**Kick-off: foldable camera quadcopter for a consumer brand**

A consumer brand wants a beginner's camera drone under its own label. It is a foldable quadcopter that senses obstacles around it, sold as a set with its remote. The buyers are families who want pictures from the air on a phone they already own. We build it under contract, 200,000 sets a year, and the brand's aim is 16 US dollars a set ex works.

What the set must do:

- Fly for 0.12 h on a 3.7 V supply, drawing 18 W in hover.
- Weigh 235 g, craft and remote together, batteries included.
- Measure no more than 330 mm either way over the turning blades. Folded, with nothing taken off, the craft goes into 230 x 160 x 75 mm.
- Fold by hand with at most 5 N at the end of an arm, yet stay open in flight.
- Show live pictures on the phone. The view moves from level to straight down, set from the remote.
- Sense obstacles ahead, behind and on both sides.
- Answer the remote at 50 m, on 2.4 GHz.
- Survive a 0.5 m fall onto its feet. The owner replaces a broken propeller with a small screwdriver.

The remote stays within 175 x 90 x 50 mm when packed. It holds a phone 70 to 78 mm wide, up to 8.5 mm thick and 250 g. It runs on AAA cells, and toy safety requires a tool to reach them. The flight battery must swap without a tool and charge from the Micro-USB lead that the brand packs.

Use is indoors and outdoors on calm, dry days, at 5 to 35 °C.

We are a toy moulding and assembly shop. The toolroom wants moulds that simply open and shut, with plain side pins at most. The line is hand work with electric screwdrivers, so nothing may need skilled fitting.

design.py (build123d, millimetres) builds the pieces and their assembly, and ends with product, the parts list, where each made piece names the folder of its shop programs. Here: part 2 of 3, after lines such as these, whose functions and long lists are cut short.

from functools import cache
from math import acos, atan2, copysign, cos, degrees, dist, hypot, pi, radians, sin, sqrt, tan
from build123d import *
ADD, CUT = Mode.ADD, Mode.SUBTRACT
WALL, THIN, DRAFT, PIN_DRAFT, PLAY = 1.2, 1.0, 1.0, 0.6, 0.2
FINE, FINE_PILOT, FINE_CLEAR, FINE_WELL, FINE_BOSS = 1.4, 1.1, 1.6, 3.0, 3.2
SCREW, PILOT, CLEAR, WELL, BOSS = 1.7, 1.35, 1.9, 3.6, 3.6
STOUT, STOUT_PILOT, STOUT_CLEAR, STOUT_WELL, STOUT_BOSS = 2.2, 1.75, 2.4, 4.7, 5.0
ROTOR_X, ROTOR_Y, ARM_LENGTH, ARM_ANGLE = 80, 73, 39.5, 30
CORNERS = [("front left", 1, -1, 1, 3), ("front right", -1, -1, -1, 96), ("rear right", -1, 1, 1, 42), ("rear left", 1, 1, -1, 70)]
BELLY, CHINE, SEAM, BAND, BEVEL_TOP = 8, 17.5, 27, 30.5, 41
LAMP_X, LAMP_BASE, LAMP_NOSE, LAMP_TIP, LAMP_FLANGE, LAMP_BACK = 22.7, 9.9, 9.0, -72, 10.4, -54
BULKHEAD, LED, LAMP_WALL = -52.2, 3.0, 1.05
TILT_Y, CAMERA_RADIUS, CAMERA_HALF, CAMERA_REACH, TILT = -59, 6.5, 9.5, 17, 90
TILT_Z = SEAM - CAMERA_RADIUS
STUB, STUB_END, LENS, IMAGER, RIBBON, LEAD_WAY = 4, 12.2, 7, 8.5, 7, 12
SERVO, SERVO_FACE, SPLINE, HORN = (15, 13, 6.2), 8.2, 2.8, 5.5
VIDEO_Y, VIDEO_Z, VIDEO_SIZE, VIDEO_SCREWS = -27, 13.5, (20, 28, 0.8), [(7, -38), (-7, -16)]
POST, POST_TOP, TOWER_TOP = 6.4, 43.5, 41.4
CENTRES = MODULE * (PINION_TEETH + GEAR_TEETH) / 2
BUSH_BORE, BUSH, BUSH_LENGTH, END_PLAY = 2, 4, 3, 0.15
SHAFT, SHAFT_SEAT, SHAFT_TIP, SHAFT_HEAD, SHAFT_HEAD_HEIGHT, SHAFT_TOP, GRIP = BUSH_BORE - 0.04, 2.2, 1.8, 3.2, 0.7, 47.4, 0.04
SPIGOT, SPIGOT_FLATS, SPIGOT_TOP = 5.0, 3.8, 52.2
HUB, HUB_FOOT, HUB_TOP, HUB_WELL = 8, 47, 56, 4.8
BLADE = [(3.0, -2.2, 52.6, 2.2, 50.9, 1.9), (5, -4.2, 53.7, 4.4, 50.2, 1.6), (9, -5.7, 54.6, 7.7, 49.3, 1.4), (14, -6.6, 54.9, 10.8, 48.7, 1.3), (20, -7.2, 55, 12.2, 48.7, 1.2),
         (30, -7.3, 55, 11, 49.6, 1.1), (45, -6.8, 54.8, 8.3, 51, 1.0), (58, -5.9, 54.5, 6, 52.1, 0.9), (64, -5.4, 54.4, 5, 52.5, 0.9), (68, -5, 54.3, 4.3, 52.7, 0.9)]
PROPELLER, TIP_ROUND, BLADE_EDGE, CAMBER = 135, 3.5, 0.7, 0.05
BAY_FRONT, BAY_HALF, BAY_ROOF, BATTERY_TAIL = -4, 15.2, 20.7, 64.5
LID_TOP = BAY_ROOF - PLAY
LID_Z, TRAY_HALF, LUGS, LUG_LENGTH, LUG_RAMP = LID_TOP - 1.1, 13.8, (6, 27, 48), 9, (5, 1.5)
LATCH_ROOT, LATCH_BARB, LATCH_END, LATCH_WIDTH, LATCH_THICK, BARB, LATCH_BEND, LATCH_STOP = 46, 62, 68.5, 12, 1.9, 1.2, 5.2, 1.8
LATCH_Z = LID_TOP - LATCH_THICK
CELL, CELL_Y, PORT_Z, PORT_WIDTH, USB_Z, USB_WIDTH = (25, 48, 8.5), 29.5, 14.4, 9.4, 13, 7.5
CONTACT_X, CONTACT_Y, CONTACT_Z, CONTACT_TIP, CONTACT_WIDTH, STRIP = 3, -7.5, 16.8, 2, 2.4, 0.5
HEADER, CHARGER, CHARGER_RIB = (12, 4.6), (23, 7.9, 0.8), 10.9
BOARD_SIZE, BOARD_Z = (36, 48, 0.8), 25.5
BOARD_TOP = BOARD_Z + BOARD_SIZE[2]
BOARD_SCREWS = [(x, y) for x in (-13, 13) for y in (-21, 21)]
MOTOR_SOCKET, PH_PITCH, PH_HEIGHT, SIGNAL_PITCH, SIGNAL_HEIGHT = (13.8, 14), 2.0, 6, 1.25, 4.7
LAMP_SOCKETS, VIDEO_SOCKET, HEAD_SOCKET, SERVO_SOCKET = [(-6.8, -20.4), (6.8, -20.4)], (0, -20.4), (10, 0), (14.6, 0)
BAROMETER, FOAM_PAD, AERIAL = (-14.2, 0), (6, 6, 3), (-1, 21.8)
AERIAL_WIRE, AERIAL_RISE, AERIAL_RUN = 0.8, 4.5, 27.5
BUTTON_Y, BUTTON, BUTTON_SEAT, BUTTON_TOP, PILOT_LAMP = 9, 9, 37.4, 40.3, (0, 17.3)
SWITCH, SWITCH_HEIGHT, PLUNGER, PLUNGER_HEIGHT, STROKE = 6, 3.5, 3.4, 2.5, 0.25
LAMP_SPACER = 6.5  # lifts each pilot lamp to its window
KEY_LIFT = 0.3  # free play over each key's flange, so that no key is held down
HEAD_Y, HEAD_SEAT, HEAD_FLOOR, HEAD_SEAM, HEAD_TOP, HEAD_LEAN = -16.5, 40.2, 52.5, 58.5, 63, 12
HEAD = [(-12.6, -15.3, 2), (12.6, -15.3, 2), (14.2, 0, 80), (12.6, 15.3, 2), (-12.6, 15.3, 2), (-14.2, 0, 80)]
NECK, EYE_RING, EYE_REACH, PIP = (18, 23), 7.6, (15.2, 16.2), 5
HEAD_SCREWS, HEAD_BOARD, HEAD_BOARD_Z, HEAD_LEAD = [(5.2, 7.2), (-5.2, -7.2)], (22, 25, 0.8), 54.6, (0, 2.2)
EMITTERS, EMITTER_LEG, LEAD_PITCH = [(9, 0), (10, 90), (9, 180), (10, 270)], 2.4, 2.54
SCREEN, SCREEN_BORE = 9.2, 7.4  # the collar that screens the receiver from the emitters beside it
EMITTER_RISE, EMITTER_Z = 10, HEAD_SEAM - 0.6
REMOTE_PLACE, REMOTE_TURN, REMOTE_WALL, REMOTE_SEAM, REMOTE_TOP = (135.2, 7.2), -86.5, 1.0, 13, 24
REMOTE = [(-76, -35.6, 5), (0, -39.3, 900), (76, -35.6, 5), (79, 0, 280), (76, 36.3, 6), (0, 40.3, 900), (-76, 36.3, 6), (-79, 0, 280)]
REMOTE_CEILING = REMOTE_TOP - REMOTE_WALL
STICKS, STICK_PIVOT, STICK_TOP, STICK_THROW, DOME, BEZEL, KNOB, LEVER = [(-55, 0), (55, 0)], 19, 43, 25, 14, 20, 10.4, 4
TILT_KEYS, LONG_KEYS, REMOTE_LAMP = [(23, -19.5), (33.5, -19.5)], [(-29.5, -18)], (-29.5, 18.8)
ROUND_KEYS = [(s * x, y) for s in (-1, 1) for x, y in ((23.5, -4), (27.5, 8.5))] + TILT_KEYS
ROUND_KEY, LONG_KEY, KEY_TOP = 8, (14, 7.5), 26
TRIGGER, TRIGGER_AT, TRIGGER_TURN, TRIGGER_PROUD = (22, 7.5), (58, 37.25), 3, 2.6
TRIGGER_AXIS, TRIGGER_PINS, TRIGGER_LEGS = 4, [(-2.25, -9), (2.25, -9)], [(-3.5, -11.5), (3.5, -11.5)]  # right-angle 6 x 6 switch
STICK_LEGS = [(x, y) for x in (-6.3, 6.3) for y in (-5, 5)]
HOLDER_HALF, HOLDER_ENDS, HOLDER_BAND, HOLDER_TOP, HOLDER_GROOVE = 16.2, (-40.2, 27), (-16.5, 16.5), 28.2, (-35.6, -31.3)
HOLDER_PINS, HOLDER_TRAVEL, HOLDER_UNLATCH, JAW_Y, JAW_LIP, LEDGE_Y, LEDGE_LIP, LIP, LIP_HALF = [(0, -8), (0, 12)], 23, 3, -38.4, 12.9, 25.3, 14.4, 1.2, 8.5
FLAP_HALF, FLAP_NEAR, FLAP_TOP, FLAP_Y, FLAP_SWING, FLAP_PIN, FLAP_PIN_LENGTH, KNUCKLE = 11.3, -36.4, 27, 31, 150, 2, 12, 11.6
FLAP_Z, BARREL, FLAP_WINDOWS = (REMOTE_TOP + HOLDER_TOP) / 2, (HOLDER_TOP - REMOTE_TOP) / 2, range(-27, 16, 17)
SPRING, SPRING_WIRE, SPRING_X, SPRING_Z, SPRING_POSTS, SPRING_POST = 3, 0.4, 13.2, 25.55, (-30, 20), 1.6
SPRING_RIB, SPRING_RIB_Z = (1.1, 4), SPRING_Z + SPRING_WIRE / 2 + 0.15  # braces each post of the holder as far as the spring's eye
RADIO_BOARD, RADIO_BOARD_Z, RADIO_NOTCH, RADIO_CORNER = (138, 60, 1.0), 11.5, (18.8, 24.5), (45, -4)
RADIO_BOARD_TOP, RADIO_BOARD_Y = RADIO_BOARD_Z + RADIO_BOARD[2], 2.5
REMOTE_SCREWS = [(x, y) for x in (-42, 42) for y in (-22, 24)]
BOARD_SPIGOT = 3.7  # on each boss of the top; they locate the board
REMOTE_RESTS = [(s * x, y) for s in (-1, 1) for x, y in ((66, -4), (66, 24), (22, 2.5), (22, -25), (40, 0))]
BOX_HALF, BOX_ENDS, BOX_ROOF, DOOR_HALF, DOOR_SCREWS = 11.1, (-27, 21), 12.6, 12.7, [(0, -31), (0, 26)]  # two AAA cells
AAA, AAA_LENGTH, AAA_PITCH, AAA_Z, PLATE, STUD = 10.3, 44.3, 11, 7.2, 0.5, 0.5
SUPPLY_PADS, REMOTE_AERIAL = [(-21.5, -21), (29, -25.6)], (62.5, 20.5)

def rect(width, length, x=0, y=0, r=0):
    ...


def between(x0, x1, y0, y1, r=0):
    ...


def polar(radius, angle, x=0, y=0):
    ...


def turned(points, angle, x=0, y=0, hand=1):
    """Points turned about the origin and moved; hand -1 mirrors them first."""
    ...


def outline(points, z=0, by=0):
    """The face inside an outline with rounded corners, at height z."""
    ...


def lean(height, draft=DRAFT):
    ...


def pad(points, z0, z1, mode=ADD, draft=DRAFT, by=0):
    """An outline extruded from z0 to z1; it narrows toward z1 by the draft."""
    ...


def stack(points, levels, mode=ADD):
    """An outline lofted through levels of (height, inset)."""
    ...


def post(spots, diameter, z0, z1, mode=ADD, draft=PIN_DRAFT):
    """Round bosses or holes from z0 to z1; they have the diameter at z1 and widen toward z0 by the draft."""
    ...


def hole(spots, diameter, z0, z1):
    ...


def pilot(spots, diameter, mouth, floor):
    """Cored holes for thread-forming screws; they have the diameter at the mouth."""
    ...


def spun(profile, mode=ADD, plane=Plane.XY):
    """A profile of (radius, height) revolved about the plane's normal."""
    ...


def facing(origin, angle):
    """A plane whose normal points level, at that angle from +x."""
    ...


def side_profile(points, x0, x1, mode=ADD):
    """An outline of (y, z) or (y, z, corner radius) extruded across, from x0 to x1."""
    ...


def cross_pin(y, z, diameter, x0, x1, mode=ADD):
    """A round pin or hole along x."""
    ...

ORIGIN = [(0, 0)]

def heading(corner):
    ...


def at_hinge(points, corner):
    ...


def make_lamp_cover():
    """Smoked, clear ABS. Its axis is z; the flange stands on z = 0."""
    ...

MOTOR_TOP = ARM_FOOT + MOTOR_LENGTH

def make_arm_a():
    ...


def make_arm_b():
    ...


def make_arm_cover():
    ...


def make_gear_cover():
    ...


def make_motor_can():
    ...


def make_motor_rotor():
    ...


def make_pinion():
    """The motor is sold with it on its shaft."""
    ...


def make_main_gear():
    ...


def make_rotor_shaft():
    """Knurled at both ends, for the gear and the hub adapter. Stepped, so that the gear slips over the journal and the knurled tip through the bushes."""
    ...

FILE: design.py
def make_bush():
    with BuildPart() as bush:
        spun([(BUSH_BORE / 2, 0), (BUSH / 2 - 0.2, 0), (BUSH / 2, 0.2), (BUSH / 2, BUSH_LENGTH - 0.2), (BUSH / 2 - 0.2, BUSH_LENGTH), (BUSH_BORE / 2, BUSH_LENGTH)])
    return bush.part


def flats(by=0):
    return rect(SPIGOT_FLATS + by, SPIGOT + by, r=1.2)


def make_hub_adapter():
    """Its flats drive the propeller, so the screw carries thrust only; the thread that the screw forms keeps it from shaking loose."""
    foot, bore = POST_TOP + END_PLAY, (SHAFT_TIP - GRIP) / 2
    with BuildPart() as adapter:
        spun([(0, foot), (1.9, foot), (2.9, foot + 1), (2.9, HUB_FOOT), (0, HUB_FOOT)])
        stack(flats(), [(HUB_FOOT, 0), (SPIGOT_TOP - 0.3, 0.06), (SPIGOT_TOP, 0.36)])
        spun([(0, foot), (bore + 0.3, foot), (bore, foot + 0.3), (bore, SHAFT_TOP), (PILOT / 2, SHAFT_TOP), (PILOT / 2, SPIGOT_TOP), (0, SPIGOT_TOP)], CUT)
    return adapter.part


def blade_line(row, lift=0):
    """Three points along a blade section's cambered middle line, from the leading to the trailing edge."""
    r, y0, z0, y1, z1, _ = row
    return [Vector(r, y0, z0), Vector(r, (y0 + y1) / 2, (z0 + z1) / 2 + CAMBER * (y1 - y0)), Vector(r, y1, z1)]


def blade_section(row):
    rise = [Vector(0, 0, t / 2) for t in (BLADE_EDGE, row[5], BLADE_EDGE)]
    upper, lower = [p + h for p, h in zip(blade_line(row), rise)], [p - h for p, h in zip(blade_line(row), rise)]
    return Face(Wire([Edge.make_three_point_arc(*upper), Edge.make_line(upper[2], lower[2]), Edge.make_three_point_arc(*lower[::-1]), Edge.make_line(lower[0], upper[0])]))


HUB_WAIST, HUB_SEAT = (HUB_FOOT + HUB_TOP) / 2, SPIGOT_TOP + THIN


@cache
def make_propeller_a():
    """Turns clockwise, seen from above."""
    with BuildPart() as blade:
        loft([blade_section(row) for row in BLADE])
        tip, (_, lead, _, trail, _, _) = PROPELLER / 2, BLADE[-2]
        pad([(0, -20), (tip - 9, -20), (tip - 9, lead - 1.4), (tip, lead + 0.6, TIP_ROUND), (tip, trail - 0.8, TIP_ROUND), (tip - 9, trail + 1.9), (tip - 9, 20), (0, 20)], HUB_FOOT, HUB_TOP + 1, Mode.INTERSECT, 0)
    with BuildPart() as propeller:
        spun([(0, HUB_FOOT), (HUB / 2 - 0.15, HUB_FOOT), (HUB / 2, HUB_WAIST), (HUB / 2 - 0.15, HUB_TOP - 0.4), (HUB / 2 - 0.55, HUB_TOP), (0, HUB_TOP)])
        with PolarLocations(0, 2):
            add(blade.part)
        stack(flats(0.14), [(HUB_FOOT, -0.25), (HUB_FOOT + 0.3, 0), (SPIGOT_TOP, 0.06)], CUT)
        post(ORIGIN, HUB_WELL, HUB_TOP, HUB_SEAT, CUT, 2)
        hole(ORIGIN, CLEAR, SPIGOT_TOP, HUB_SEAT)
    return propeller.part


def make_propeller_b():
    with BuildPart() as propeller:
        add(make_propeller_a())
        mirror(about=Plane.XZ, mode=Mode.REPLACE)
    return propeller.part


# Obstacle head

def head_body(way, by=0):
    """The head above (1) or below (-1) its seam; with by, the room inside."""
    with BuildPart() as body:
        if way > 0:
            side = lean(HEAD_TOP - HEAD_SEAM, HEAD_LEAN)
            stack(HEAD, [(HEAD_SEAM, by), (HEAD_TOP - 0.6 - by * 0.7, by + side - 0.06), (HEAD_TOP - by, by * 0.7 + side + 0.6)])
        else:
            stack(HEAD, [(HEAD_SEAM, by), (HEAD_FLOOR + by, by + 0.15)])
            pad(rect(*NECK, r=3), HEAD_SEAT + by, HEAD_FLOOR + by, draft=-DRAFT, by=by)
        if not by:
            for k, (_, angle) in enumerate(EMITTERS):
                reach = EYE_REACH[k % 2]
                spun([(0, 11), (EYE_RING / 2 + 0.5, 11), (EYE_RING / 2, reach - 0.5), (EYE_RING / 2 - 0.5, reach), (0, reach + 0.2)], plane=facing((0, 0, HEAD_SEAM), angle))
            split(bisect_by=Plane.XY.offset(HEAD_SEAM), keep=Keep.TOP if way > 0 else Keep.BOTTOM)
    return body.part


def head_eyes(mode=CUT):
    for k, (_, angle) in enumerate(EMITTERS):
        reach = EYE_REACH[k % 2]
        spun([(0, 11.5), (LED / 2 + PLAY, 11.5), (LED / 2 + PLAY, reach - 1), (LED / 2 + 1.2, reach + 0.5), (0, reach + 0.5)], mode, facing((0, 0, HEAD_SEAM), angle))


HEAD_BOARD_TOP = HEAD_BOARD_Z + HEAD_BOARD[2]


def make_head_cover():
    with BuildPart() as cover:
        add(head_body(1))
        add(head_body(1, THIN), mode=CUT)
        head_eyes()
        post(ORIGIN, SCREEN, HEAD_TOP - THIN, HEAD_BOARD_TOP)  # stands on the board
        pilot(ORIGIN, SCREEN_BORE, HEAD_BOARD_TOP, HEAD_TOP - THIN)
        post(HEAD_SCREWS, BOSS + 0.8, HEAD_TOP - THIN / 2, HEAD_BOARD_TOP)
        post(HEAD_SCREWS, BOSS - 0.2, HEAD_BOARD_TOP, HEAD_SEAT + THIN)
        pilot(HEAD_SCREWS, PILOT, HEAD_SEAT + THIN, HEAD_SEAT + 8)
        hole(ORIGIN, PIP + PLAY, HEAD_TOP - WALL, HEAD_TOP)
    return cover.part


def make_head_base():
    with BuildPart() as base:
        add(head_body(-1))
        with BuildPart(mode=CUT):
            add(head_body(-1, THIN))
            for side in (-1, 1):  # ledges for the board
                for y in (-7, 7):
                    pad(between(side * 9.6, side * 15, y - 0.6, y + 0.6), HEAD_FLOOR, HEAD_BOARD_Z, CUT)
        head_eyes()
        for x in (-7, 7):  # tongues that locate the cover
            for side in (-1, 1):
                pad(between(x - 2, x + 2, side * 13, side * 14.6), HEAD_FLOOR + THIN / 2, HEAD_SEAM)
                pad(between(x - 1.9, x + 1.9, side * 13.08, side * 14), HEAD_SEAM, HEAD_SEAM + 1, draft=6)
        hole(HEAD_SCREWS, CLEAR, HEAD_SEAT, HEAD_SEAT + THIN)
        hole([HEAD_LEAD], 7, HEAD_SEAT, HEAD_SEAT + THIN)
    return base.part


EMITTER_PINS = [p for reach, angle in EMITTERS for p in turned([(reach - EMITTER_LEG, s * LEAD_PITCH / 2) for s in (-1, 1)], angle)]
RECEIVER_PINS = [(-1.5, 0), (0, 0), (1.5, 0)]


def make_head_board():
    with BuildPart() as board:
        pad(rect(*HEAD_BOARD[:2], r=1), 0, HEAD_BOARD[2], draft=0)
        hole(HEAD_SCREWS, BOSS + 0.2, 0, HEAD_BOARD[2])
        hole(EMITTER_PINS + RECEIVER_PINS, 0.7, 0, HEAD_BOARD[2])
    return board.part


def lamp_body(plane):
    """A 3 mm leaded lamp; its flange stands on the plane."""
    spun([(0, 0), (1.9, 0), (1.9, 1), (LED / 2, 1), (LED / 2, 3.7), (0, 3.7)], plane=plane)
    with Locations(plane.offset(3.7)):
        Sphere(LED / 2)


def make_emitter():
    with BuildPart() as emitter:
        lamp_body(facing((0, 0, 0), 0).rotated((0, -EMITTER_RISE, 0)))
        for y in (-LEAD_PITCH / 2, LEAD_PITCH / 2):
            pad(between(-EMITTER_LEG, 0.1, y - 0.22, y + 0.22), -0.22, 0.22, draft=0)
            pad(rect(0.44, 0.44, -EMITTER_LEG, y), HEAD_BOARD_Z - EMITTER_Z - 0.4, 0.22, draft=0)
    return emitter.part


def make_receiver():
    with BuildPart() as receiver:
        post(ORIGIN, PIP, HEAD_TOP - 6, HEAD_TOP, draft=0)
        with Locations((0, 0, HEAD_TOP)):
            Sphere(PIP / 2)
        post(RECEIVER_PINS, 0.6, HEAD_BOARD_Z - 0.4, HEAD_TOP - 6, draft=0)
    return receiver.part


# Battery cartridge

def tray_body(by=0):
    with BuildPart() as body:
        side = lean(LID_Z - BELLY)
        plan = lambda tail: [(-TRAY_HALF, BAY_FRONT, 1.5), (TRAY_HALF, BAY_FRONT, 1.5), (TRAY_HALF, tail, 3), (-TRAY_HALF, tail, 3)]
        loft([outline(plan(BATTERY_TAIL), LID_Z, by), outline(plan(BATTERY_TAIL), BELLY + 4.5 + by / 3, by + side * 0.6), outline(plan(BATTERY_TAIL - 3 + by / 2), BELLY + by, by + side)], ruled=True)
    return body.part


def tray_notches(mode=CUT):
    """For the contact blades, the charging socket and the latch, which lands on its notch's floor before it is bent too far."""
    for width, y, floor in ((PORT_WIDTH, BAY_FRONT + 0.6, PORT_Z), (USB_WIDTH + 2 * PLAY, BATTERY_TAIL - 0.6, USB_Z), (LATCH_WIDTH + 0.8, BATTERY_TAIL - 0.6, LATCH_Z - LATCH_STOP)):
        pad(rect(width, 2.4, 0, y), floor, LID_Z, mode, -DRAFT)


CHARGER_Y, CELL_TOP = CELL_Y + CELL[1] / 2 + 5.55, BELLY + THIN + CELL[2]


def make_battery_tray():
    with BuildPart() as tray:
        add(tray_body())
        with BuildPart(mode=CUT):
            add(tray_body(THIN))
            for side in (-1, 1):  # ribs under the receptacle and the charger
                pad(rect(1.1, 8.6, side * CONTACT_X, BAY_FRONT + 4), BELLY, PORT_Z, CUT, PIN_DRAFT)
            for x in (-CHARGER_RIB, 0, CHARGER_RIB):
                pad(rect(1.1, 10.6, x, CHARGER_Y + 0.7), BELLY, USB_Z - CHARGER[2], CUT, PIN_DRAFT)
            for end in (-1, 1):  # walls that keep the cell from both
                pad(rect(2 * TRAY_HALF, 1.1, 0, CELL_Y + end * (CELL[1] / 2 + 0.95)), BELLY, CELL_TOP - 0.4, CUT, PIN_DRAFT)
        tray_notches()
        for y in (50, 53, 56):  # thumb ridges
            pad(rect(14, 1.2, 0, y, 0.5), BELLY + 0.1, BELLY - 0.4, draft=10)
    return tray.part


def make_battery_lid():
    """Its rim runs on the lugs of the bay, its tongue is the latch, and two ribs clamp the charger on those of the tray."""
    with BuildPart() as lid:
        half = BAY_HALF - PLAY
        pad([(-half, BAY_FRONT, 1.5), (half, BAY_FRONT, 1.5), (half, BATTERY_TAIL, 3), (-half, BATTERY_TAIL, 3)], LID_Z, LID_TOP, draft=2)
        pad(between(-LATCH_WIDTH / 2, LATCH_WIDTH / 2, BATTERY_TAIL - 2, LATCH_END, 1), LID_Z, LID_TOP, draft=0)
        side_profile([(LATCH_ROOT - 14, LID_Z), (LATCH_ROOT - 8, LATCH_Z), (LATCH_END - 1, LATCH_Z), (LATCH_END - 1, LID_Z)], -LATCH_WIDTH / 2, LATCH_WIDTH / 2)
        for side in (-1, 1):
            pad(rect(1.1, CHARGER[1] - 1.4, side * CHARGER_RIB, CHARGER_Y), LID_Z, USB_Z, draft=PIN_DRAFT)
            pad(between(side * LATCH_WIDTH / 2, side * (LATCH_WIDTH / 2 + THIN), LATCH_ROOT, LATCH_END + 1, 0.4), LID_Z, LID_TOP, CUT, 0)
            pad(rect(1, CELL[1], side * (TRAY_HALF - THIN - 0.6), CELL_Y), LID_Z, LID_Z - 1, draft=3)
        side_profile([(LATCH_BARB - 3, LID_TOP), (LATCH_BARB, LID_TOP), (LATCH_BARB, LID_TOP + BARB), (LATCH_BARB - 0.7, LID_TOP + BARB)], -3, 3)
        pad(rect(LATCH_WIDTH - 2, 1.2, 0, LATCH_END - 0.9, 0.4), LID_TOP, LID_TOP + BARB, draft=10)
    return lid.part


def make_cell():
    with BuildPart() as cell:
        Box(*CELL, align=(Align.CENTER, Align.CENTER, Align.MIN))
        fillet(cell.edges().filter_by(Axis.Y), 2)
    return cell.part


def make_receptacle():
    """Each funnel gathers a blade that comes 1.0 off its line; behind it, two spring contacts press on the blade."""
    front, back, low, high = BAY_FRONT + THIN + 0.2, CONTACT_TIP + 0.4, CONTACT_Z - CONTACT_WIDTH / 2 - 0.4, CONTACT_Z + CONTACT_WIDTH / 2 + 0.4
    with BuildPart() as receptacle:
        pad(between(-5.5, 5.5, front, CONTACT_TIP + 1.6), PORT_Z, LID_Z, draft=0)
        flank = [(1.1, front), (0.5, front + 1.2), (0.5, front + 1.6), (STRIP / 2, front + 2.2), (STRIP / 2, front + 2.8), (0.5, front + 3.4), (0.5, back)]
        for side in (-1, 1):
            pad(turned(flank + [(-x, y) for x, y in flank[::-1]], 0, side * CONTACT_X), low, high, CUT, 0)
    return receptacle.part


def make_charger():
    with BuildPart() as charger:
        pad(rect(*CHARGER[:2], 0, CHARGER_Y, 0.5), USB_Z - CHARGER[2], USB_Z, draft=0)
        pad(between(-USB_WIDTH / 2, USB_WIDTH / 2, BATTERY_TAIL - 5.5, BATTERY_TAIL), USB_Z, USB_Z + 2.5, draft=0)
        pad(between(-3.45, 3.45, BATTERY_TAIL - 4, BATTERY_TAIL), USB_Z + 0.3, USB_Z + 2.15, CUT, 0)  # Micro-USB B mouth, 6.9 x 1.85; a plug 8.5 thick passes under the latch
        pad(rect(4, 2.5, 0, CHARGER_Y - 2.2), USB_Z, USB_Z + 1.2, draft=0)
    return charger.part


# Flight board and what stands on it

CONTACT_HOLES, CONTACT_HOLE = [(-CONTACT_X, CONTACT_Y), (CONTACT_X, CONTACT_Y)], 1.8
MOTOR_SOCKETS = [(c[1] * MOTOR_SOCKET[0], c[2] * MOTOR_SOCKET[1]) for c in CORNERS]


def make_battery_header():
    """A housing with two pointed blades. It hangs under the flight board, in its pocket of the bottom shell."""
    with BuildPart() as header:
        pad(rect(*HEADER, 0, CONTACT_Y), PORT_Z + 0.5, BOARD_Z, draft=0)
        post(CONTACT_HOLES, CONTACT_HOLE - 0.2, BOARD_Z, BOARD_TOP + 1, draft=0)
        flank = [(STRIP / 2, CONTACT_Y), (STRIP / 2, CONTACT_TIP - 0.8), (0.08, CONTACT_TIP)]
        for x, _ in CONTACT_HOLES:
            pad(turned(flank + [(-u, y) for u, y in flank[::-1]], 0, x), CONTACT_Z - CONTACT_WIDTH / 2, CONTACT_Z + CONTACT_WIDTH / 2, draft=0)
    return header.part


def make_flight_board():
    with BuildPart() as board:
        pad(rect(*BOARD_SIZE[:2], r=2), 0, BOARD_SIZE[2], draft=0)
        hole(BOARD_SCREWS, FINE_CLEAR, 0, BOARD_SIZE[2])
        hole(CONTACT_HOLES, CONTACT_HOLE, 0, BOARD_SIZE[2])
    return board.part


def socket(width, depth, height):
    """An upright socket with its keyed plug in it."""
    with BuildPart() as part:
        pad(rect(width, depth), 0, height - 0.8, draft=0)
        pad(rect(width - 1, depth - 1.2), height - 0.8, height, draft=0)
        pad(rect(1, 0.6, 0, depth / 2 - 0.3), height - 0.8, height, draft=0)
    return part.part


def make_motor_socket():  # JST PH, two poles
    return socket(5.9, 4.5, PH_HEIGHT)


def make_lamp_socket():  # PicoBlade, two poles
    return socket(3 + SIGNAL_PITCH, 3.2, SIGNAL_HEIGHT)


def make_signal_socket():  # PicoBlade, three poles
    return socket(3 + 2 * SIGNAL_PITCH, 3.2, SIGNAL_HEIGHT)


def make_switch():
    with BuildPart() as switch:
        pad(rect(SWITCH, SWITCH), 0, SWITCH_HEIGHT, draft=0)
        hole(ORIGIN, PLUNGER + 0.06, 1 - STROKE, SWITCH_HEIGHT)
        hole(ORIGIN, PLUNGER + 1, 1 - STROKE, 2)
    return switch.part


def make_plunger():
    with BuildPart() as plunger:
        post(ORIGIN, PLUNGER, 1, SWITCH_HEIGHT + PLUNGER_HEIGHT, draft=0)
        post(ORIGIN, PLUNGER + 0.9, 1, 2, draft=0)
    return plunger.part


def make_trigger_switch():
    """The right-angle kind: its bracket stands on the board, toward +y, on two terminals and two legs."""
    with BuildPart() as switch:
        add(make_switch())
        pad(between(-3.7, 3.7, SWITCH / 2, TRIGGER_AXIS), -1.6, SWITCH_HEIGHT, draft=0)
        for x, y in TRIGGER_PINS + TRIGGER_LEGS:
            z = y + TRIGGER_STEM + SWITCH_HEIGHT + PLUNGER_HEIGHT
            pad(between(x - 0.2, x + 0.2, TRIGGER_AXIS, TRIGGER_AXIS + RADIO_BOARD[2] + 1), z - 0.35, z + 0.35, draft=0)
    return switch.part


def make_pilot_lamp():
    with BuildPart() as lamp:
        post(ORIGIN, 3.8, 0, LAMP_SPACER, draft=0)
        lamp_body(Plane.XY.offset(LAMP_SPACER))
    return lamp.part


def make_barometer():
    with BuildPart() as barometer:
        pad(rect(2, 2.5), 0, 0.95, draft=0)
    return barometer.part


def make_aerial():
    """A quarter wave of insulated wire, which rises from its pad and lies along +x."""
    with BuildPart() as aerial:
        with BuildLine(Plane.XZ):
            FilletPolyline((0, 0), (0, AERIAL_RISE), (AERIAL_RUN, AERIAL_RISE), radius=3 * AERIAL_WIRE)
        with BuildSketch():
            Circle(AERIAL_WIRE / 2)
        sweep()
    return aerial.part


def make_foam_pad():
    with BuildPart() as foam:
        pad(rect(*FOAM_PAD[:2], r=1), 0, FOAM_PAD[2], draft=0)
    return foam.part


def make_nose_lamp():
    with BuildPart() as lamp:
        lamp_body(Plane.XY)
        for x in (-LEAD_PITCH / 2, LEAD_PITCH / 2):
            pad(rect(0.46, 0.5, x), -4, 0, draft=0)
    return lamp.part


@cache
def tapping_screw(d, length):
    """A pan-head thread-forming screw with a cross recess."""
    with BuildPart() as screw:
        spun([(0, -length), (0.09 * d, -length), (d / 2, 0.8 * d - length), (d / 2, 0), (0.95 * d, 0), (0.95 * d, 0.48 * d), (0.66 * d, 0.83 * d), (0, 0.83 * d)])
        for angle in (0, 90):
            loft([outline(turned(rect(1.1 * d, 0.25 * d), angle), 0.84 * d), outline(turned(rect(0.4 * d, 0.22 * d), angle), 0.3 * d)], mode=CUT)
    return screw.part


# The remote

def remote_body(way, by=0):
    """The case above (1) or below (-1) its seam; with by, the room inside."""
    with BuildPart() as body:
        if way > 0:
            stack(REMOTE, [(REMOTE_SEAM, by), (REMOTE_TOP - 2.2 - by * 0.4, by + 0.2), (REMOTE_TOP - by, 2 + by * 0.5)])
        else:
            stack(REMOTE, [(REMOTE_SEAM, by), (4 + by * 0.4, by + 0.3), (by, 3 + by * 0.5)])
    return body.part


def at_trigger(points, side):
    return turned(points, -side * TRIGGER_TURN, side * TRIGGER_AT[0], TRIGGER_AT[1])


def trigger_notches(mode=CUT):
    for side in (-1, 1):
        pad(at_trigger(rect(TRIGGER[0] + 0.7, 4.4, 0, -1), side), REMOTE_SEAM, REMOTE_SEAM + TRIGGER[1] + 0.3, mode)


def long_key(by=0, x=0, y=0):
    return rect(LONG_KEY[0] + 2 * by, LONG_KEY[1] + 2 * by, x, y, 2.5 + by)


def bezel_grooves(by=0, mode=CUT):
    for x, y in STICKS:
        spun([(DOME + 0.9 - by, REMOTE_CEILING), (BEZEL - 0.5 + by, REMOTE_CEILING), (BEZEL - 1.6 + by, REMOTE_TOP + by), (BEZEL - 2.2 - by, REMOTE_TOP + by)], mode, Plane((x, y, 0)))


def barrel(y0):
    """The flap's hinge seen from the side: flat from y0, and round behind the pin."""
    return [(y0, REMOTE_TOP), (FLAP_Y + BARREL, REMOTE_TOP, BARREL - 0.01), (FLAP_Y + BARREL, HOLDER_TOP, BARREL - 0.01), (y0, HOLDER_TOP)]


def flap_stop(along):
    """A point of the plane on which the open flap's back lies, that far from the pin."""
    return polar(along, 180 - FLAP_SWING, *polar(BARREL, 90 - FLAP_SWING, FLAP_Y, FLAP_Z))


STOP_RIB = [(FLAP_Y - 26, REMOTE_CEILING + 0.2), (FLAP_Y - 12, REMOTE_CEILING - 2.8), (FLAP_Y + 7.2, REMOTE_CEILING - 2.8), (FLAP_Y + 7.1, REMOTE_CEILING - 1.4), (FLAP_Y + 5.2, REMOTE_CEILING + 0.2)]


def make_remote_top():
    with BuildPart() as top:
        add(remote_body(1))
        for x, y in STICKS:
            spun([(0, REMOTE_TOP), (BEZEL, REMOTE_TOP), (BEZEL - 1.1, REMOTE_TOP + 1.2), (BEZEL - 2.3, REMOTE_TOP + 1.2), (DOME + 1, REMOTE_TOP + 0.2), (0, REMOTE_TOP + 0.2)], plane=Plane((x, y, 0)))
        crest = flap_stop(5)
        side_profile([flap_stop(-1), (crest[0] + 1, REMOTE_TOP - 1.3), (crest[0] + 0.6, crest[1]), crest], -HOLDER_HALF, HOLDER_HALF)
        for side in (-1, 1):
            lug = [(FLAP_Y - BARREL, REMOTE_TOP - 0.2), (FLAP_Y + BARREL, REMOTE_TOP - 0.2), (FLAP_Y + BARREL, HOLDER_TOP, BARREL - 0.01), (FLAP_Y - BARREL, HOLDER_TOP, BARREL - 0.01)]
            side_profile(lug, side * (KNUCKLE + PLAY), side * HOLDER_HALF)
            cross_pin(FLAP_Y, FLAP_Z, FLAP_PIN + 0.1, side * KNUCKLE, side * HOLDER_HALF, CUT)
        add(remote_body(1, REMOTE_WALL), mode=CUT)
        bezel_grooves()
        for side in (-1, 1):  # ribs tie the lugs and the flap's stop into the far wall
            for x in (KNUCKLE + 1, HOLDER_HALF - 0.6):
                side_profile(STOP_RIB, side * (x - 0.55), side * (x + 0.55))
        post(REMOTE_SCREWS, STOUT_BOSS, REMOTE_CEILING, RADIO_BOARD_TOP)
        post(REMOTE_SCREWS, BOARD_SPIGOT - 0.2, RADIO_BOARD_TOP, RADIO_BOARD_Z + 0.05, draft=6)
        post([(side * BOX_HALF, RADIO_BOARD_Y) for side in (-1, 1)], 2.2, REMOTE_CEILING, BOX_ROOF + THIN + PLAY)  # they prop the face on the cell box
        pilot(REMOTE_SCREWS, STOUT_PILOT, RADIO_BOARD_Z, REMOTE_CEILING)
        trigger_notches()
        post(STICKS, 2 * DOME - 0.4, REMOTE_CEILING, REMOTE_TOP + 2, CUT, 0)
        hole(ROUND_KEYS, ROUND_KEY + 2 * PLAY, REMOTE_CEILING, REMOTE_TOP)
        hole([REMOTE_LAMP], LED + 2 * PLAY, REMOTE_CEILING, REMOTE_TOP)
        for x, y in LONG_KEYS:
            pad(long_key(PLAY, x, y), REMOTE_CEILING, REMOTE_TOP, CUT, 0)
        sweep_radius = dist((FLAP_Y, FLAP_Z), (LEDGE_Y - LIP, LEDGE_FOOT)) + 0.4
        pad(between(-LIP_HALF - 0.4, LIP_HALF + 0.4, FLAP_Y - sweep_radius, LEDGE_BACK + 0.3, 0.3), REMOTE_CEILING, REMOTE_TOP, CUT, 0)  # the ledge lies in here
    return top.part


def lip_notch(mode=CUT):
    """The jaw's lip lies in it, under the top's rim, and latches the holder shut."""
    pad(rect(2 * LIP_HALF + 0.8, 3, 0, JAW_Y + 0.6), JAW_FOOT - 0.3, REMOTE_SEAM, mode, -DRAFT)


def cell_box(by=0, mode=CUT):
    """The bay for the cells, and the recess for its door."""
    pad(between(-BOX_HALF, BOX_HALF, *BOX_ENDS, 0.5), BOX_ROOF + by, -1, mode, -PIN_DRAFT, -by)
    pad(door_plan(PLAY), REMOTE_WALL + by, -1, mode, -3, -by)

def box_windows():
    for near, far in zip((BOX_ENDS[0] + 2, *SADDLES), (*SADDLES, BOX_ENDS[1] - 2)):
        pad(between(-BOX_HALF + 2, BOX_HALF - 2, near + 1.6, far - 1.6, 2), BOX_ROOF - 0.1, BOX_ROOF + 2, CUT, 0)


def door_plan(by=0):
    return between(-DOOR_HALF - by, DOOR_HALF + by, DOOR_SCREWS[0][1] - 3 - by, DOOR_SCREWS[1][1] + 3 + by, 2 + by)


# Cell contacts: middle across the box, and end of the box
CELL_CONTACTS = [(-AAA_PITCH / 2, 0), (0, 1), (AAA_PITCH / 2, 0)]
CONTACT_TAB, LEAD_TAB, SADDLES = 3.2, 7.4, (-16, 11)  # the two near contacts have tall tabs, 2.8 x 0.5, on which the leads push


def make_remote_bottom():
    seat = RADIO_BOARD_Z - WALL
    with BuildPart() as bottom:
        add(remote_body(-1))
        with BuildPart(mode=CUT):
            add(remote_body(-1, REMOTE_WALL))
            post(REMOTE_SCREWS, STOUT_WELL + 2 * THIN, 0, RADIO_BOARD_Z, CUT)
            post(REMOTE_RESTS, 2.2, 0, RADIO_BOARD_Z, CUT)
            post(DOOR_SCREWS, FINE_WELL + 4.6, 0, DOOR_BOSS + WALL, CUT)
            post(DOOR_SCREWS, FINE_BOSS, 0, 7, CUT)
            for side in (-1, 1):
                for x in (-30, 30):
                    pad(rect(1.4, 4, x, side * 37.2 + 0.5), 0, REMOTE_SEAM, CUT, PIN_DRAFT)
                pad(rect(4, 1.4, side * 76.8, 0), 0, REMOTE_SEAM, CUT, PIN_DRAFT)
        pad(between(-BOX_HALF, BOX_HALF, *BOX_ENDS, 0.5), BOX_ROOF + THIN, 0.5, draft=-PIN_DRAFT, by=-THIN)
        pad(door_plan(PLAY), REMOTE_WALL + THIN, 0.5, draft=-3, by=-THIN)
        for side in (-1, 1):  # tongues that locate the top
            for x in (-30, 30):
                pad(rect(1.1, 1.2, x, side * 36.35 + 0.5), REMOTE_SEAM, REMOTE_SEAM + 1.5, draft=3)
            pad(rect(1.4, 1.1, side * 76, 0), REMOTE_SEAM, REMOTE_SEAM + 1.5, draft=3)
        cell_box()
        box_windows()
        lip_notch()
        with BuildPart():  # saddles for the cells
            for y in SADDLES:
                pad(rect(2 * BOX_HALF + 0.6, WALL, 0, y), BOX_ROOF + 0.2, AAA_Z + 2)
            with Locations(*[(s * AAA_PITCH / 2, 0, AAA_Z) for s in (-1, 1)]):
                Cylinder(AAA / 2 + PLAY, 60, rotation=(90, 0, 0), mode=CUT)
        for x, end in CELL_CONTACTS:
            pad(rect(CONTACT_TAB, 1, x, BOX_ENDS[end] + 0.5 - end), BOX_ROOF - 0.1, BOX_ROOF + 2, CUT, 0)
        post(REMOTE_SCREWS, STOUT_WELL, -1, seat, CUT)
        hole(REMOTE_SCREWS, STOUT_CLEAR, seat, RADIO_BOARD_Z)
        post(DOOR_SCREWS, FINE_WELL + 2.3, REMOTE_WALL, DOOR_BOSS, CUT, 3)
        pilot(DOOR_SCREWS, FINE_PILOT, DOOR_BOSS, 7)
    return bottom.part


DOOR_SEAT, DOOR_BOSS = 1.3, 2.4


def make_cell_door():
    with BuildPart() as door:
        pad(door_plan(), REMOTE_WALL, 0, draft=2)
        post(DOOR_SCREWS, FINE_WELL + 2, REMOTE_WALL, DOOR_BOSS, draft=3)
        post(DOOR_SCREWS, FINE_WELL, 0, DOOR_SEAT, CUT, 3)
        hole(DOOR_SCREWS, FINE_CLEAR, 0, DOOR_BOSS)
        for y in SADDLES:
            pad(rect(2 * BOX_HALF - 0.6, 1, 0, y), REMOTE_WALL, AAA_Z - AAA / 2 - PLAY, draft=5)
    return door.part


KEEPER_TOP, KEEPER_HALF, KEEPER_PEG = REMOTE_TOP + PLAY + WALL, 3.6, 1.9
HOLDER_CEILING, JAW_FOOT, LEDGE_FOOT, LEDGE_BACK = FLAP_TOP + 0.1, JAW_LIP - 1.7, LEDGE_LIP - 1.5, LEDGE_Y + 2.2


def lip_window(face, lip, way, mode=CUT):
    """The room over a lip, which the mould reaches through a window. The jaw's face looks toward that sign of y."""
    top, slant = HOLDER_TOP + 1, lean(HOLDER_TOP + 1 - lip, PIN_DRAFT)
    foot = [(face, lip), (face + way * LIP, lip - 0.7), (face + way * 2.6, lip - 0.7)]
    sides = [(face + way * (2.6 + slant), top), (face - way * slant, top)]
    with BuildPart() as window:
        side_profile(foot + sides, -LIP_HALF - 1, LIP_HALF + 1)
        pad(rect(2 * LIP_HALF, 10, 0, face), lip - 0.7, top, Mode.INTERSECT, -PIN_DRAFT)
    add(window.part, mode=mode)


def holder_room(by=0, mode=CUT):
    pad(between(1.1 - HOLDER_HALF, HOLDER_HALF - 1.1, JAW_Y, HOLDER_ENDS[1] + 1), REMOTE_TOP, HOLDER_CEILING + by, mode, by=-by)


def make_phone_holder():
    """The cover that slides on the flap, with the upper jaw."""
    (near, far), (start, end) = HOLDER_ENDS, HOLDER_GROOVE
    with BuildPart() as holder:
        stack(between(-HOLDER_HALF, HOLDER_HALF, near, far, 0.8), [(REMOTE_TOP, 0), (HOLDER_TOP - 0.5, 0.07), (HOLDER_TOP, 0.5)])
        for land in ((near + 0.6, start), (end, end + 1.5), HOLDER_BAND):
            pad(between(0.6 - HOLDER_HALF, HOLDER_HALF - 0.6, *land), HOLDER_TOP, HOLDER_TOP + 0.3, draft=30)
        holder_room()
        pad(between(-HOLDER_HALF, HOLDER_HALF, near, JAW_Y, 0.6), REMOTE_TOP, JAW_FOOT, draft=PIN_DRAFT)
        pad(between(-LIP_HALF, LIP_HALF, JAW_Y - 0.6, JAW_Y - 0.1 + LIP), JAW_LIP, JAW_FOOT, draft=PIN_DRAFT, by=0.05)
        lip_window(JAW_Y - 0.15, JAW_LIP, 1)  # the window over the lip
        post(HOLDER_PINS, STUB, HOLDER_CEILING, KEEPER_TOP, draft=0)
        hole(HOLDER_PINS, KEEPER_PEG + 0.1, KEEPER_TOP, HOLDER_CEILING)
        post([(side * SPRING_X, SPRING_POSTS[0]) for side in (-1, 1)], SPRING_POST, HOLDER_CEILING, REMOTE_TOP + 0.1, draft=0)
        for side in (-1, 1):
            pad(rect(*SPRING_RIB, side * SPRING_X, SPRING_POSTS[0]), HOLDER_CEILING, SPRING_RIB_Z, draft=PIN_DRAFT)
    return holder.part


def keeper_channel(by=0, mode=CUT):
    near, far = HOLDER_PINS[0][1] - HOLDER_TRAVEL, HOLDER_PINS[1][1]
    pad(between(-KEEPER_HALF, KEEPER_HALF, near - KEEPER_HALF, far + KEEPER_HALF, 1), REMOTE_TOP, KEEPER_TOP + 0.1 + by, mode, by=-0.3 - by)


def make_holder_flap():
    """The phone lies on its underside and stands on its ledge. The holder's pins run in its slot, whose ends stop them."""
    wide, near, far = HOLDER_HALF - 1.3, HOLDER_PINS[0][1] - HOLDER_TRAVEL, HOLDER_PINS[1][1]
    with BuildPart() as flap:
        pad(between(-FLAP_HALF, FLAP_HALF, FLAP_NEAR, LEDGE_BACK, 1), REMOTE_TOP, FLAP_TOP)
        pad(between(-wide, wide, SPRING_POSTS[1] + 2, LEDGE_BACK), REMOTE_TOP, FLAP_TOP)
        pad(between(-wide, wide, SPRING_POSTS[1] - 1.8, LEDGE_Y), REMOTE_TOP, REMOTE_TOP + THIN)
        post([(side * SPRING_X, SPRING_POSTS[1]) for side in (-1, 1)], SPRING_POST, REMOTE_TOP + THIN, FLAP_TOP, draft=0)
        pad(between(-HOLDER_HALF, HOLDER_HALF, HOLDER_ENDS[1] + PLAY, FLAP_Y - BARREL - PLAY), REMOTE_TOP, HOLDER_TOP)
        side_profile(barrel(LEDGE_BACK), -KNUCKLE, KNUCKLE)
        pad(between(-LIP_HALF, LIP_HALF, LEDGE_Y - LIP - 0.1, LEDGE_BACK), REMOTE_TOP, LEDGE_FOOT, draft=PIN_DRAFT)
        lip_window(LEDGE_Y, LEDGE_LIP, -1)
        keeper_channel()
        pad(between(-STUB / 2 - 0.15, STUB / 2 + 0.15, near - STUB / 2, far + STUB / 2, 1.9), REMOTE_TOP, FLAP_TOP, CUT, 0)
        for side in (-1, 1):
            for y in FLAP_WINDOWS:
                pad(between(side * (KEEPER_HALF + 2), side * (FLAP_HALF - 2), y - 7.5, y + 7.5, 1), FLAP_TOP, REMOTE_TOP, CUT)
            cross_pin(FLAP_Y, FLAP_Z, FLAP_PIN - GRIP / 2, side * (HOLDER_HALF - FLAP_PIN_LENGTH), side * KNUCKLE, CUT)  # the pins' knurls bite here
    return flap.part


def make_keeper():
    with BuildPart() as keeper:
        pad(between(-KEEPER_HALF, KEEPER_HALF, HOLDER_PINS[0][1] - KEEPER_HALF, HOLDER_PINS[1][1] + KEEPER_HALF, 2), 0, WALL, draft=2)
        post(HOLDER_PINS, KEEPER_PEG - 0.1, WALL, WALL + 1.4, draft=2)
    return keeper.part


def make_holder_spring():
    """As fitted, along y, with an eye round each post."""
    r, slack = (SPRING - SPRING_WIRE) / 2, (SPRING - SPRING_POST) / 2 - SPRING_WIRE
    near, far = SPRING_POSTS[0] + slack, SPRING_POSTS[1] - slack
    with BuildPart() as spring:
        spun([(r - SPRING_WIRE / 2, near + 2), (SPRING / 2, near + 2), (SPRING / 2, far - 2), (r - SPRING_WIRE / 2, far - 2)], plane=facing((0, 0, 0), 90))
        post([(0, near), (0, far)], SPRING, -SPRING_WIRE / 2, SPRING_WIRE / 2, draft=0)
        for y, way in ((near, 1), (far, -1)):
            pad(between(r - 0.15, r + 0.15, y, y + way * 2.2), -SPRING_WIRE / 2, SPRING_WIRE / 2, draft=0)
        hole([(0, near), (0, far)], SPRING - 2 * SPRING_WIRE, -SPRING_WIRE, SPRING_WIRE)
    return spring.part


def make_flap_pin():
    r = FLAP_PIN / 2
    with BuildPart() as pin:
        spun([(0, 0), (r - 0.2, 0), (r, 0.2), (r, FLAP_PIN_LENGTH - 0.2), (r - 0.2, FLAP_PIN_LENGTH), (0, FLAP_PIN_LENGTH)])
    return pin.part


LEVER_FOOT, LEVER_TOP = 6.5, 13


def make_stick_cap():
    """The origin is the stick's pivot."""
    height, r = STICK_TOP - STICK_PIVOT, KNOB / 2
    with BuildPart() as cap:
        Sphere(DOME)
        spun([(0, 0), (r + 0.7, 0), (r, height - 0.8), (r - 0.8, height), (r - 2.4, height), (0, height - 0.5)])
        Sphere(DOME - THIN, mode=CUT)
        split(bisect_by=Plane.XY)
        post(ORIGIN, KNOB - 2.2, 0, LEVER_TOP + 6, CUT, DRAFT)
        post(ORIGIN, LEVER + 1.9, LEVER_TOP + 6, LEVER_FOOT + 1)
        pad(rect(LEVER - 0.06, LEVER - 1.06, r=0.8), LEVER_FOOT, LEVER_TOP, CUT, 0)
        post(ORIGIN, 2.6, LEVER_TOP, height - 2, CUT)
        with Locations((0, 0, height + 0.2)):
            with PolarLocations(r - 0.8, 8):
                Box(3.4, 1.3, 1.3, rotation=(45, 0, 0), mode=CUT)
    return cap.part


def make_stick_base():
    """The frame of a two-axis stick unit, with its two potentiometers and the four legs that it is soldered by."""
    foot = RADIO_BOARD_TOP - STICK_PIVOT
    with BuildPart() as base:
        pad(rect(16, 16, r=1), foot, 4, draft=0)
        pad(rect(2.4, 9, 9.2, 0), foot, 3, draft=0)
        pad(rect(9, 2.4, 0, -9.2), foot, 3, draft=0)
        post(STICK_LEGS, 1.2, foot, foot - RADIO_BOARD[2] - 1, draft=0)
        Sphere(3.85, mode=CUT)
        gate = LEVER / 2 / cos(radians(STICK_THROW)) + 0.03
        spun([(0, 0), (gate, 0), (gate + lean(5, STICK_THROW), 5), (0, 5)], CUT)
    return base.part


def make_stick_yoke():
    with BuildPart() as yoke:
        Sphere(3.8)
        Sphere(2.75, mode=CUT)
        pad(rect(8, LEVER + 0.1), 0.2, 4, CUT, 0)
    return yoke.part


def make_stick_lever():
    with BuildPart() as lever:
        Sphere(2.7)
        post(ORIGIN, LEVER, 0, LEVER_FOOT, draft=0)
        pad(rect(LEVER, LEVER - 1, r=0.8), LEVER_FOOT, LEVER_TOP, draft=0)
    return lever.part


KEY_FOOT, KEY_FLANGE = RADIO_BOARD_TOP + SWITCH_HEIGHT + PLUNGER_HEIGHT, REMOTE_CEILING - KEY_LIFT


def make_round_key():
    r = ROUND_KEY / 2
    with BuildPart() as key:
        spun([(0, KEY_TOP), (r - 0.6, KEY_TOP), (r - 0.05, KEY_TOP - 0.5), (r, KEY_FLANGE), (r + 0.9, KEY_FLANGE), (r + 0.9, KEY_FLANGE - 1), (r - 1, KEY_FLANGE - 1),
              (r - 1.1, KEY_TOP - WALL), (0, KEY_TOP - WALL)])
        post(ORIGIN, 2.4, KEY_TOP - WALL, KEY_FOOT)
    return key.part


def make_long_key():
    with BuildPart() as key:
        stack(long_key(), [(KEY_FLANGE, 0), (KEY_TOP - 0.5, 0.05), (KEY_TOP, 0.6)])
        pad(long_key(0.9), KEY_FLANGE, KEY_FLANGE - 1, draft=0)
        pad(long_key(-1), KEY_FLANGE - 1, KEY_TOP - WALL, CUT)
        post(ORIGIN, 2.4, KEY_TOP - WALL, KEY_FOOT)
    return key.part


TRIGGER_STEM = 4.5


def make_trigger():
    """z = 0 is the outside of the case's wall."""
    back = -REMOTE_WALL - KEY_LIFT
    with BuildPart() as trigger:
        loft([outline(rect(*TRIGGER, r=1), back), outline(rect(TRIGGER[0] - 0.1, TRIGGER[1] - 0.1, r=1), 0.6), outline(rect(TRIGGER[0] - 5, TRIGGER[1] - 1, r=1), TRIGGER_PROUD)], ruled=True)
        pad(rect(TRIGGER[0] + 3, TRIGGER[1], r=1), back, back - WALL, draft=0)
        loft([outline(rect(TRIGGER[0] - 2.2, TRIGGER[1] - 2.2, r=0.5), back - WALL), outline(rect(TRIGGER[0] - 2.4, TRIGGER[1] - 2.4, r=0.5), 0.1),
              outline(rect(TRIGGER[0] - 6, TRIGGER[1] - 3, r=0.5), TRIGGER_PROUD - WALL)], ruled=True, mode=CUT)
        pad(rect(1.4, TRIGGER[1] - 1.4), TRIGGER_PROUD - WALL, -TRIGGER_STEM, draft=PIN_DRAFT)
    return trigger.part


def radio_plan():
    x, (near, far), (notch, bridge) = RADIO_BOARD[0] / 2, (RADIO_BOARD_Y - RADIO_BOARD[1] / 2, RADIO_BOARD_Y + RADIO_BOARD[1] / 2), RADIO_NOTCH
    return [(-x, RADIO_CORNER[1], 2), (-RADIO_CORNER[0], near, 2), (-notch, near, 1), (-notch, bridge, 1), (notch, bridge, 1), (notch, near, 1), (x - 8, near, 2), (x, RADIO_CORNER[1], 2), (x, far, 2), (-x, far, 2)]


def make_remote_board():
    with BuildPart() as board:
        pad(radio_plan(), 0, RADIO_BOARD[2], draft=0)
        hole(REMOTE_SCREWS, BOARD_SPIGOT + 0.3, 0, RADIO_BOARD[2])
        for side, (x, y) in zip((-1, 1), STICKS):
            hole(turned(STICK_LEGS, 0, x, y), 1.5, 0, RADIO_BOARD[2])
            hole(at_trigger(TRIGGER_PINS, side), 1, 0, RADIO_BOARD[2])
            hole(at_trigger(TRIGGER_LEGS, side), 1.3, 0, RADIO_BOARD[2])
    return board.part


def make_aaa_cell():  # IEC LR03
    with BuildPart() as cell:
        spun([(0, 0), (4.75, 0), (AAA / 2, 0.5), (AAA / 2, 42.6), (4.75, 43.1), (1.85, 43.1), (1.85, AAA_LENGTH), (0, AAA_LENGTH)])
    return cell.part


# The conical springs are 7 high when free and nest to 1.2. Cells of 43.3 to 44.5 (IEC LR03) press them to 3.2 to 2.0; they are drawn as pressed.
SPRING_ROOM = BOX_ENDS[1] - BOX_ENDS[0] - 2 * PLATE - STUD - AAA_LENGTH


def cell_contact(studs, springs, rise=2.1):
    """A plate that stands on z = 0 against the box's end, with a tab through its roof, studs and conical springs."""
    with BuildPart() as contact:
        pad(rect(9 + AAA_PITCH * (len(studs + springs) - 1), 9, r=1), 0, PLATE, draft=0)
        pad(between(-1.4, 1.4, 0, BOX_ROOF - AAA_Z + rise), 0, PLATE, draft=0)
        pad(rect(CONTACT_TAB + 0.04, THIN, 0, BOX_ROOF - AAA_Z + THIN / 2), 0, 1.02, draft=0)
        for x in studs:
            post([(x, 0)], 3.5, PLATE, PLATE + STUD, draft=30)
        for x in springs:
            tip = PLATE + SPRING_ROOM + 0.3
            spun([(3, PLATE), (3.5, PLATE), (2, tip), (1.5, tip)], plane=Plane((x, 0, 0)))
    return contact.part


def make_plus_contact():
    return cell_contact([0], [], LEAD_TAB)


def make_minus_contact():
    return cell_contact([], [0], LEAD_TAB)


def make_bridge_contact():
    return cell_contact([AAA_PITCH / 2], [-AAA_PITCH / 2])


# Places

def hinge_place(corner):
    return Location((*at_hinge(ORIGIN, corner)[0], 0), heading(corner))


def on_arm(corner, x, y, z):
    return (*at_hinge([(x, y)], corner)[0], z)


UNDER = Rot(180, 0, 0)
ARMS = [hinge_place(c) for c in CORNERS]
ROTORS = [arm * Pos(ARM_LENGTH, 0, 0) for arm in ARMS]
MOTORS = [arm * Pos(ARM_LENGTH - CENTRES, 0, 0) for arm in ARMS]
HUBS = [Location((c[1] * ROTOR_X, c[2] * ROTOR_Y, 0), c[4]) for c in CORNERS]
TILT_PLACE, HEAD_PLACE, ON_REMOTE = Pos(0, TILT_Y, TILT_Z), Pos(0, HEAD_Y, 0), Location((*REMOTE_PLACE, 0), REMOTE_TURN)
TRIGGERS = [ON_REMOTE * Location((*at_trigger(ORIGIN, s)[0], REMOTE_SEAM + 0.15 + TRIGGER[1] / 2), -s * TRIGGER_TURN) * Rot(-90, 0, 0) for s in (-1, 1)]
SWITCHES = [Pos(0, BUTTON_Y, BOARD_TOP), *[ON_REMOTE * Pos(x, y, RADIO_BOARD_TOP) for x, y in ROUND_KEYS + LONG_KEYS]]
TRIGGER_SWITCHES = [t * Pos(0, REMOTE_SEAM + 0.15 + TRIGGER[1] / 2 - RADIO_BOARD_TOP - TRIGGER_AXIS, -TRIGGER_STEM - SWITCH_HEIGHT - PLUNGER_HEIGHT) for t in TRIGGERS]
STICK_PLACES = [ON_REMOTE * Pos(x, y, STICK_PIVOT) for x, y in STICKS]
CONTACT_PLACES = [ON_REMOTE * Location(facing((x, BOX_ENDS[end], AAA_Z), -90 if end else 90)) for x, end in CELL_CONTACTS]
CELL_PLACES = [ON_REMOTE * Location(facing((s * AAA_PITCH / 2, BOX_ENDS[0 if s > 0 else 1] + s * (PLATE + SPRING_ROOM), AAA_Z), s * 90)) for s in (-1, 1)]


def point(place, x=0, y=0, z=0):
    return [round(v, 3) for v in (place * Pos(x, y, z)).position]


def way(place, x=0, y=0, z=1):
    return [round(b - a, 4) for a, b in zip(place.position, (place * Pos(x, y, z)).position)]


def lead(d, colour, *corners):
    """A wire through corners of (body, point), with each bend rounded to a little over three diameters."""
    bodies, points = [c[0] for c in corners], [Vector(*c[1]) for c in corners]
    ways = [(b - a).normalized() for a, b in zip(points, points[1:])]
    through = [(bodies[0], points[0], ways[0])]
    for body, at, u, v in zip(bodies[1:], points[1:], ways, ways[1:]):
        back = 3.2 * d * tan(acos(min(u.dot(v), 1)) / 2)
        through += [(body, at - u * back, u), (body, at + v * back, v)] if back > 0.3 else [(body, at, (u + v).normalized())]
    through.append((bodies[-1], points[-1], ways[-1]))
    return {"d": d, "finish": f"{colour} plastic", "through": [[body, [round(v, 2) for v in at], [round(v, 3) for v in u]] for body, at, u in through]}


def motor_leads(corner):
    """The plus lead, red or white, always meets pin 1 of its socket, VBAT. It ends on one tag of an A motor and on the other of a B motor, so that they turn opposite ways."""
    name, side, end, hand, _ = corner
    arm, (x, y), leads = f"{name} arm", (side * MOTOR_SOCKET[0], end * MOTOR_SOCKET[1]), []
    for k, colour in zip((-1, 1), ("blue", "red") if hand > 0 else ("black", "white")):
        z, tag, pole, top = 24 + k * 0.5, k * 0.6, x - k * end * PH_PITCH / 2, BOARD_TOP + PH_HEIGHT
        leads.append(lead(0.8, colour, *[(arm, on_arm(corner, *p)) for p in ((ARM_LENGTH - CENTRES + 1, tag, MOTOR_TOP + 0.9), (21.55, tag, MOTOR_TOP + 0.9), (21.55, tag, z), (16.5, 2.8, z), (5, 2.8, z), (2, 5.3, z))],
                          *[("frame", on_arm(corner, *p)) for p in ((-4, 5.6, z), (-11, 4.2, z), (-19, tag, z), (-30, tag, z + 1))],
                          *[("frame", (pole, *p)) for p in ((end * 31, 30), (end * 22, top + 2.8), (y, top + 2.8), (y, top))]))
    return leads


def on_frame(d, colour, *points):
    return lead(d, colour, *[("frame", p) for p in points])


def wiring():
    top, cables = BOARD_TOP + SIGNAL_HEIGHT, [cable for corner in CORNERS for cable in motor_leads(corner)]
    for side, (x, y) in zip((-1, 1), LAMP_SOCKETS):
        for k, colour in ((-1, "black"), (1, "red")):
            leg, pole = side * LAMP_X + k * LEAD_PITCH / 2, x + k * SIGNAL_PITCH / 2
            cables.append(on_frame(0.6, colour, (leg, BULKHEAD + 5, SEAM), (leg, BULKHEAD + 8, SEAM), (pole, -32, top + 2.5), (pole, y, top + 2.5), (pole, y, top)))
    for k, colour in ((-1, "black"), (0, "yellow"), (1, "red")):
        pole, beside, z, exit_y = k * SIGNAL_PITCH, k * 0.7, top + 2.5, HEAD_Y + HEAD_LEAD[1]
        cables.append(on_frame(0.6, colour, (pole, VIDEO_Y - 8, VIDEO_Z + VIDEO_SIZE[2]), (pole, VIDEO_Y - 8, z), (pole, VIDEO_SOCKET[1], z), (pole, VIDEO_SOCKET[1], top)))
        # The head's lead lies in a service loop round the power button: it is plugged in with the top shell lying beside the hull.
        left, right, turn = beside - 7.5, 7.5 - beside, 34 - beside
        cables.append(on_frame(0.6, colour, (pole, exit_y, HEAD_BOARD_Z), (pole, exit_y, z), (left, -3, z), (left, turn, z), (right, turn, z), (right, 7, z), (HEAD_SOCKET[0], pole, z), (HEAD_SOCKET[0], pole, top)))
        # The servo's lead and the camera's ribbon each stand in a loop, which gives them the length to tilt.
        x = k * 0.55 - 4.7
        cables.append(lead(0.5, colour, ("camera", (x, TILT_Y + SERVO[2] / 2, TILT_Z + 0.6)), ("camera", (x, TILT_Y + CAMERA_RADIUS - 0.5, TILT_Z + 0.6)),
                           *[("frame", p) for p in ((x, TILT_Y + 9.5, TILT_Z + 1), (x, TILT_Y + 9.5, SEAM + 2), (beside, TILT_Y + 9.5, z + 1.2), (beside, TILT_Y + 17, z + 1.2), (10.5 + beside, -30, z + 1.2),
                                                    (10.5 + beside, -8, z + 1.2), (SERVO_SOCKET[0], pole, z + 1.2), (SERVO_SOCKET[0], pole, top))]))
    over_servo = ((-CAMERA_REACH + 5, IMAGER / 2 + 0.15), (2.4, IMAGER / 2 + 0.15), (4.5, 1.4), (CAMERA_RADIUS - 0.2, 1.2))
    cables.append(lead(0.3, "orange", *[("camera", (0, TILT_Y + y, TILT_Z + z)) for y, z in over_servo], ("frame", (0, TILT_Y + 9.5, TILT_Z + 1.5)),
                       ("frame", (0, TILT_Y + 9.5, SEAM + 4)), ("frame", (0, TILT_Y + 14, SEAM + 4)), ("frame", (0, TILT_Y + 14, VIDEO_Z + 1.8)), ("frame", (0, VIDEO_Y - 13, VIDEO_Z + 1.8))))
    for side, colour in ((-1, "black"), (1, "red")):
        z = LID_Z - 0.9
        cables.append(lead(1.4, colour, *[("battery", p) for p in ((side * 4.5, CONTACT_TIP + 1.6, z), (side * 9.3, 20, z), (side * 9.3, CHARGER_Y - 3, z), (side * 9.3, CHARGER_Y + 2.5, USB_Z))]))
    for d, colour, x in ((1.4, "black", -7.6), (1.4, "red", 7.6), (0.5, "white", -6.3)):  # the cell's poles and its thermistor
        cables.append(lead(d, colour, *[("battery", (x, *p)) for p in ((CHARGER_Y - 13, CELL_TOP), (CHARGER_Y - 9.5, z), (CHARGER_Y - 3, z), (CHARGER_Y + 2.5, USB_Z))]))
    # The remote's two leads come on its board and are long enough to be pushed on the contacts' tabs with its bottom lying beside its top.
    slack = ([(-20, -33), (-52, -33), (-52, -27), (SUPPLY_PADS[0][0], -27)], [(20, -33), (52, -33), (52, SUPPLY_PADS[1][1])])
    for (x, end), loop, spot, colour in zip(CELL_CONTACTS[::2], slack, SUPPLY_PADS, ("red", "black")):
        tab = (x + copysign(1.6, x), BOX_ENDS[end] + PLATE / 2, BOX_ROOF + 3.4)
        cables.append(lead(0.9, colour, *[("remote", point(ON_REMOTE, *p)) for p in (tab, *[(u, v, RADIO_BOARD_TOP + 3.5) for u, v in (*loop, spot)], (*spot, RADIO_BOARD_TOP))]))
    return cables


def parked(front, rear, fold=0, turns=0):
    """Rotor angles that stand the left front and rear blades at these angles from +x, and the right ones as their mirror image."""
    values = {}
    for name, side, end, hand, angle in CORNERS:
        wanted = (front if end < 0 else rear) * side
        values[f"{name} rotor"] = hand * (angle - wanted) + fold + 360 * turns
    return values


def copies(name, *numbers):
    return [f"{name}-{n}" for n in numbers]


def put(names, source=None, travel=None):
    step = {"put": [names] if isinstance(names, str) else names}
    return {**step, "from": source, "travel": travel} if source else step


if __name__ == "__main__":
    arm_a, arm_b, propeller_a, propeller_b = make_arm_a(), make_arm_b(), make_propeller_a(), make_propeller_b()
    arm_cover, gear_cover, can, armature, pinion, gear = make_arm_cover(), make_gear_cover(), make_motor_can(), make_motor_rotor(), make_pinion(), make_main_gear()
    shaft, bush, adapter, lamp_cover, lamp, pilot_lamp = make_rotor_shaft(), make_bush(), make_hub_adapter(), make_lamp_cover(), make_nose_lamp(), make_pilot_lamp()
    trigger_switch, holder_spring, flap_pin = make_trigger_switch(), make_holder_spring(), make_flap_pin()
    emitter, motor_socket, lamp_socket, signal_socket = make_emitter(), make_motor_socket(), make_lamp_socket(), make_signal_socket()
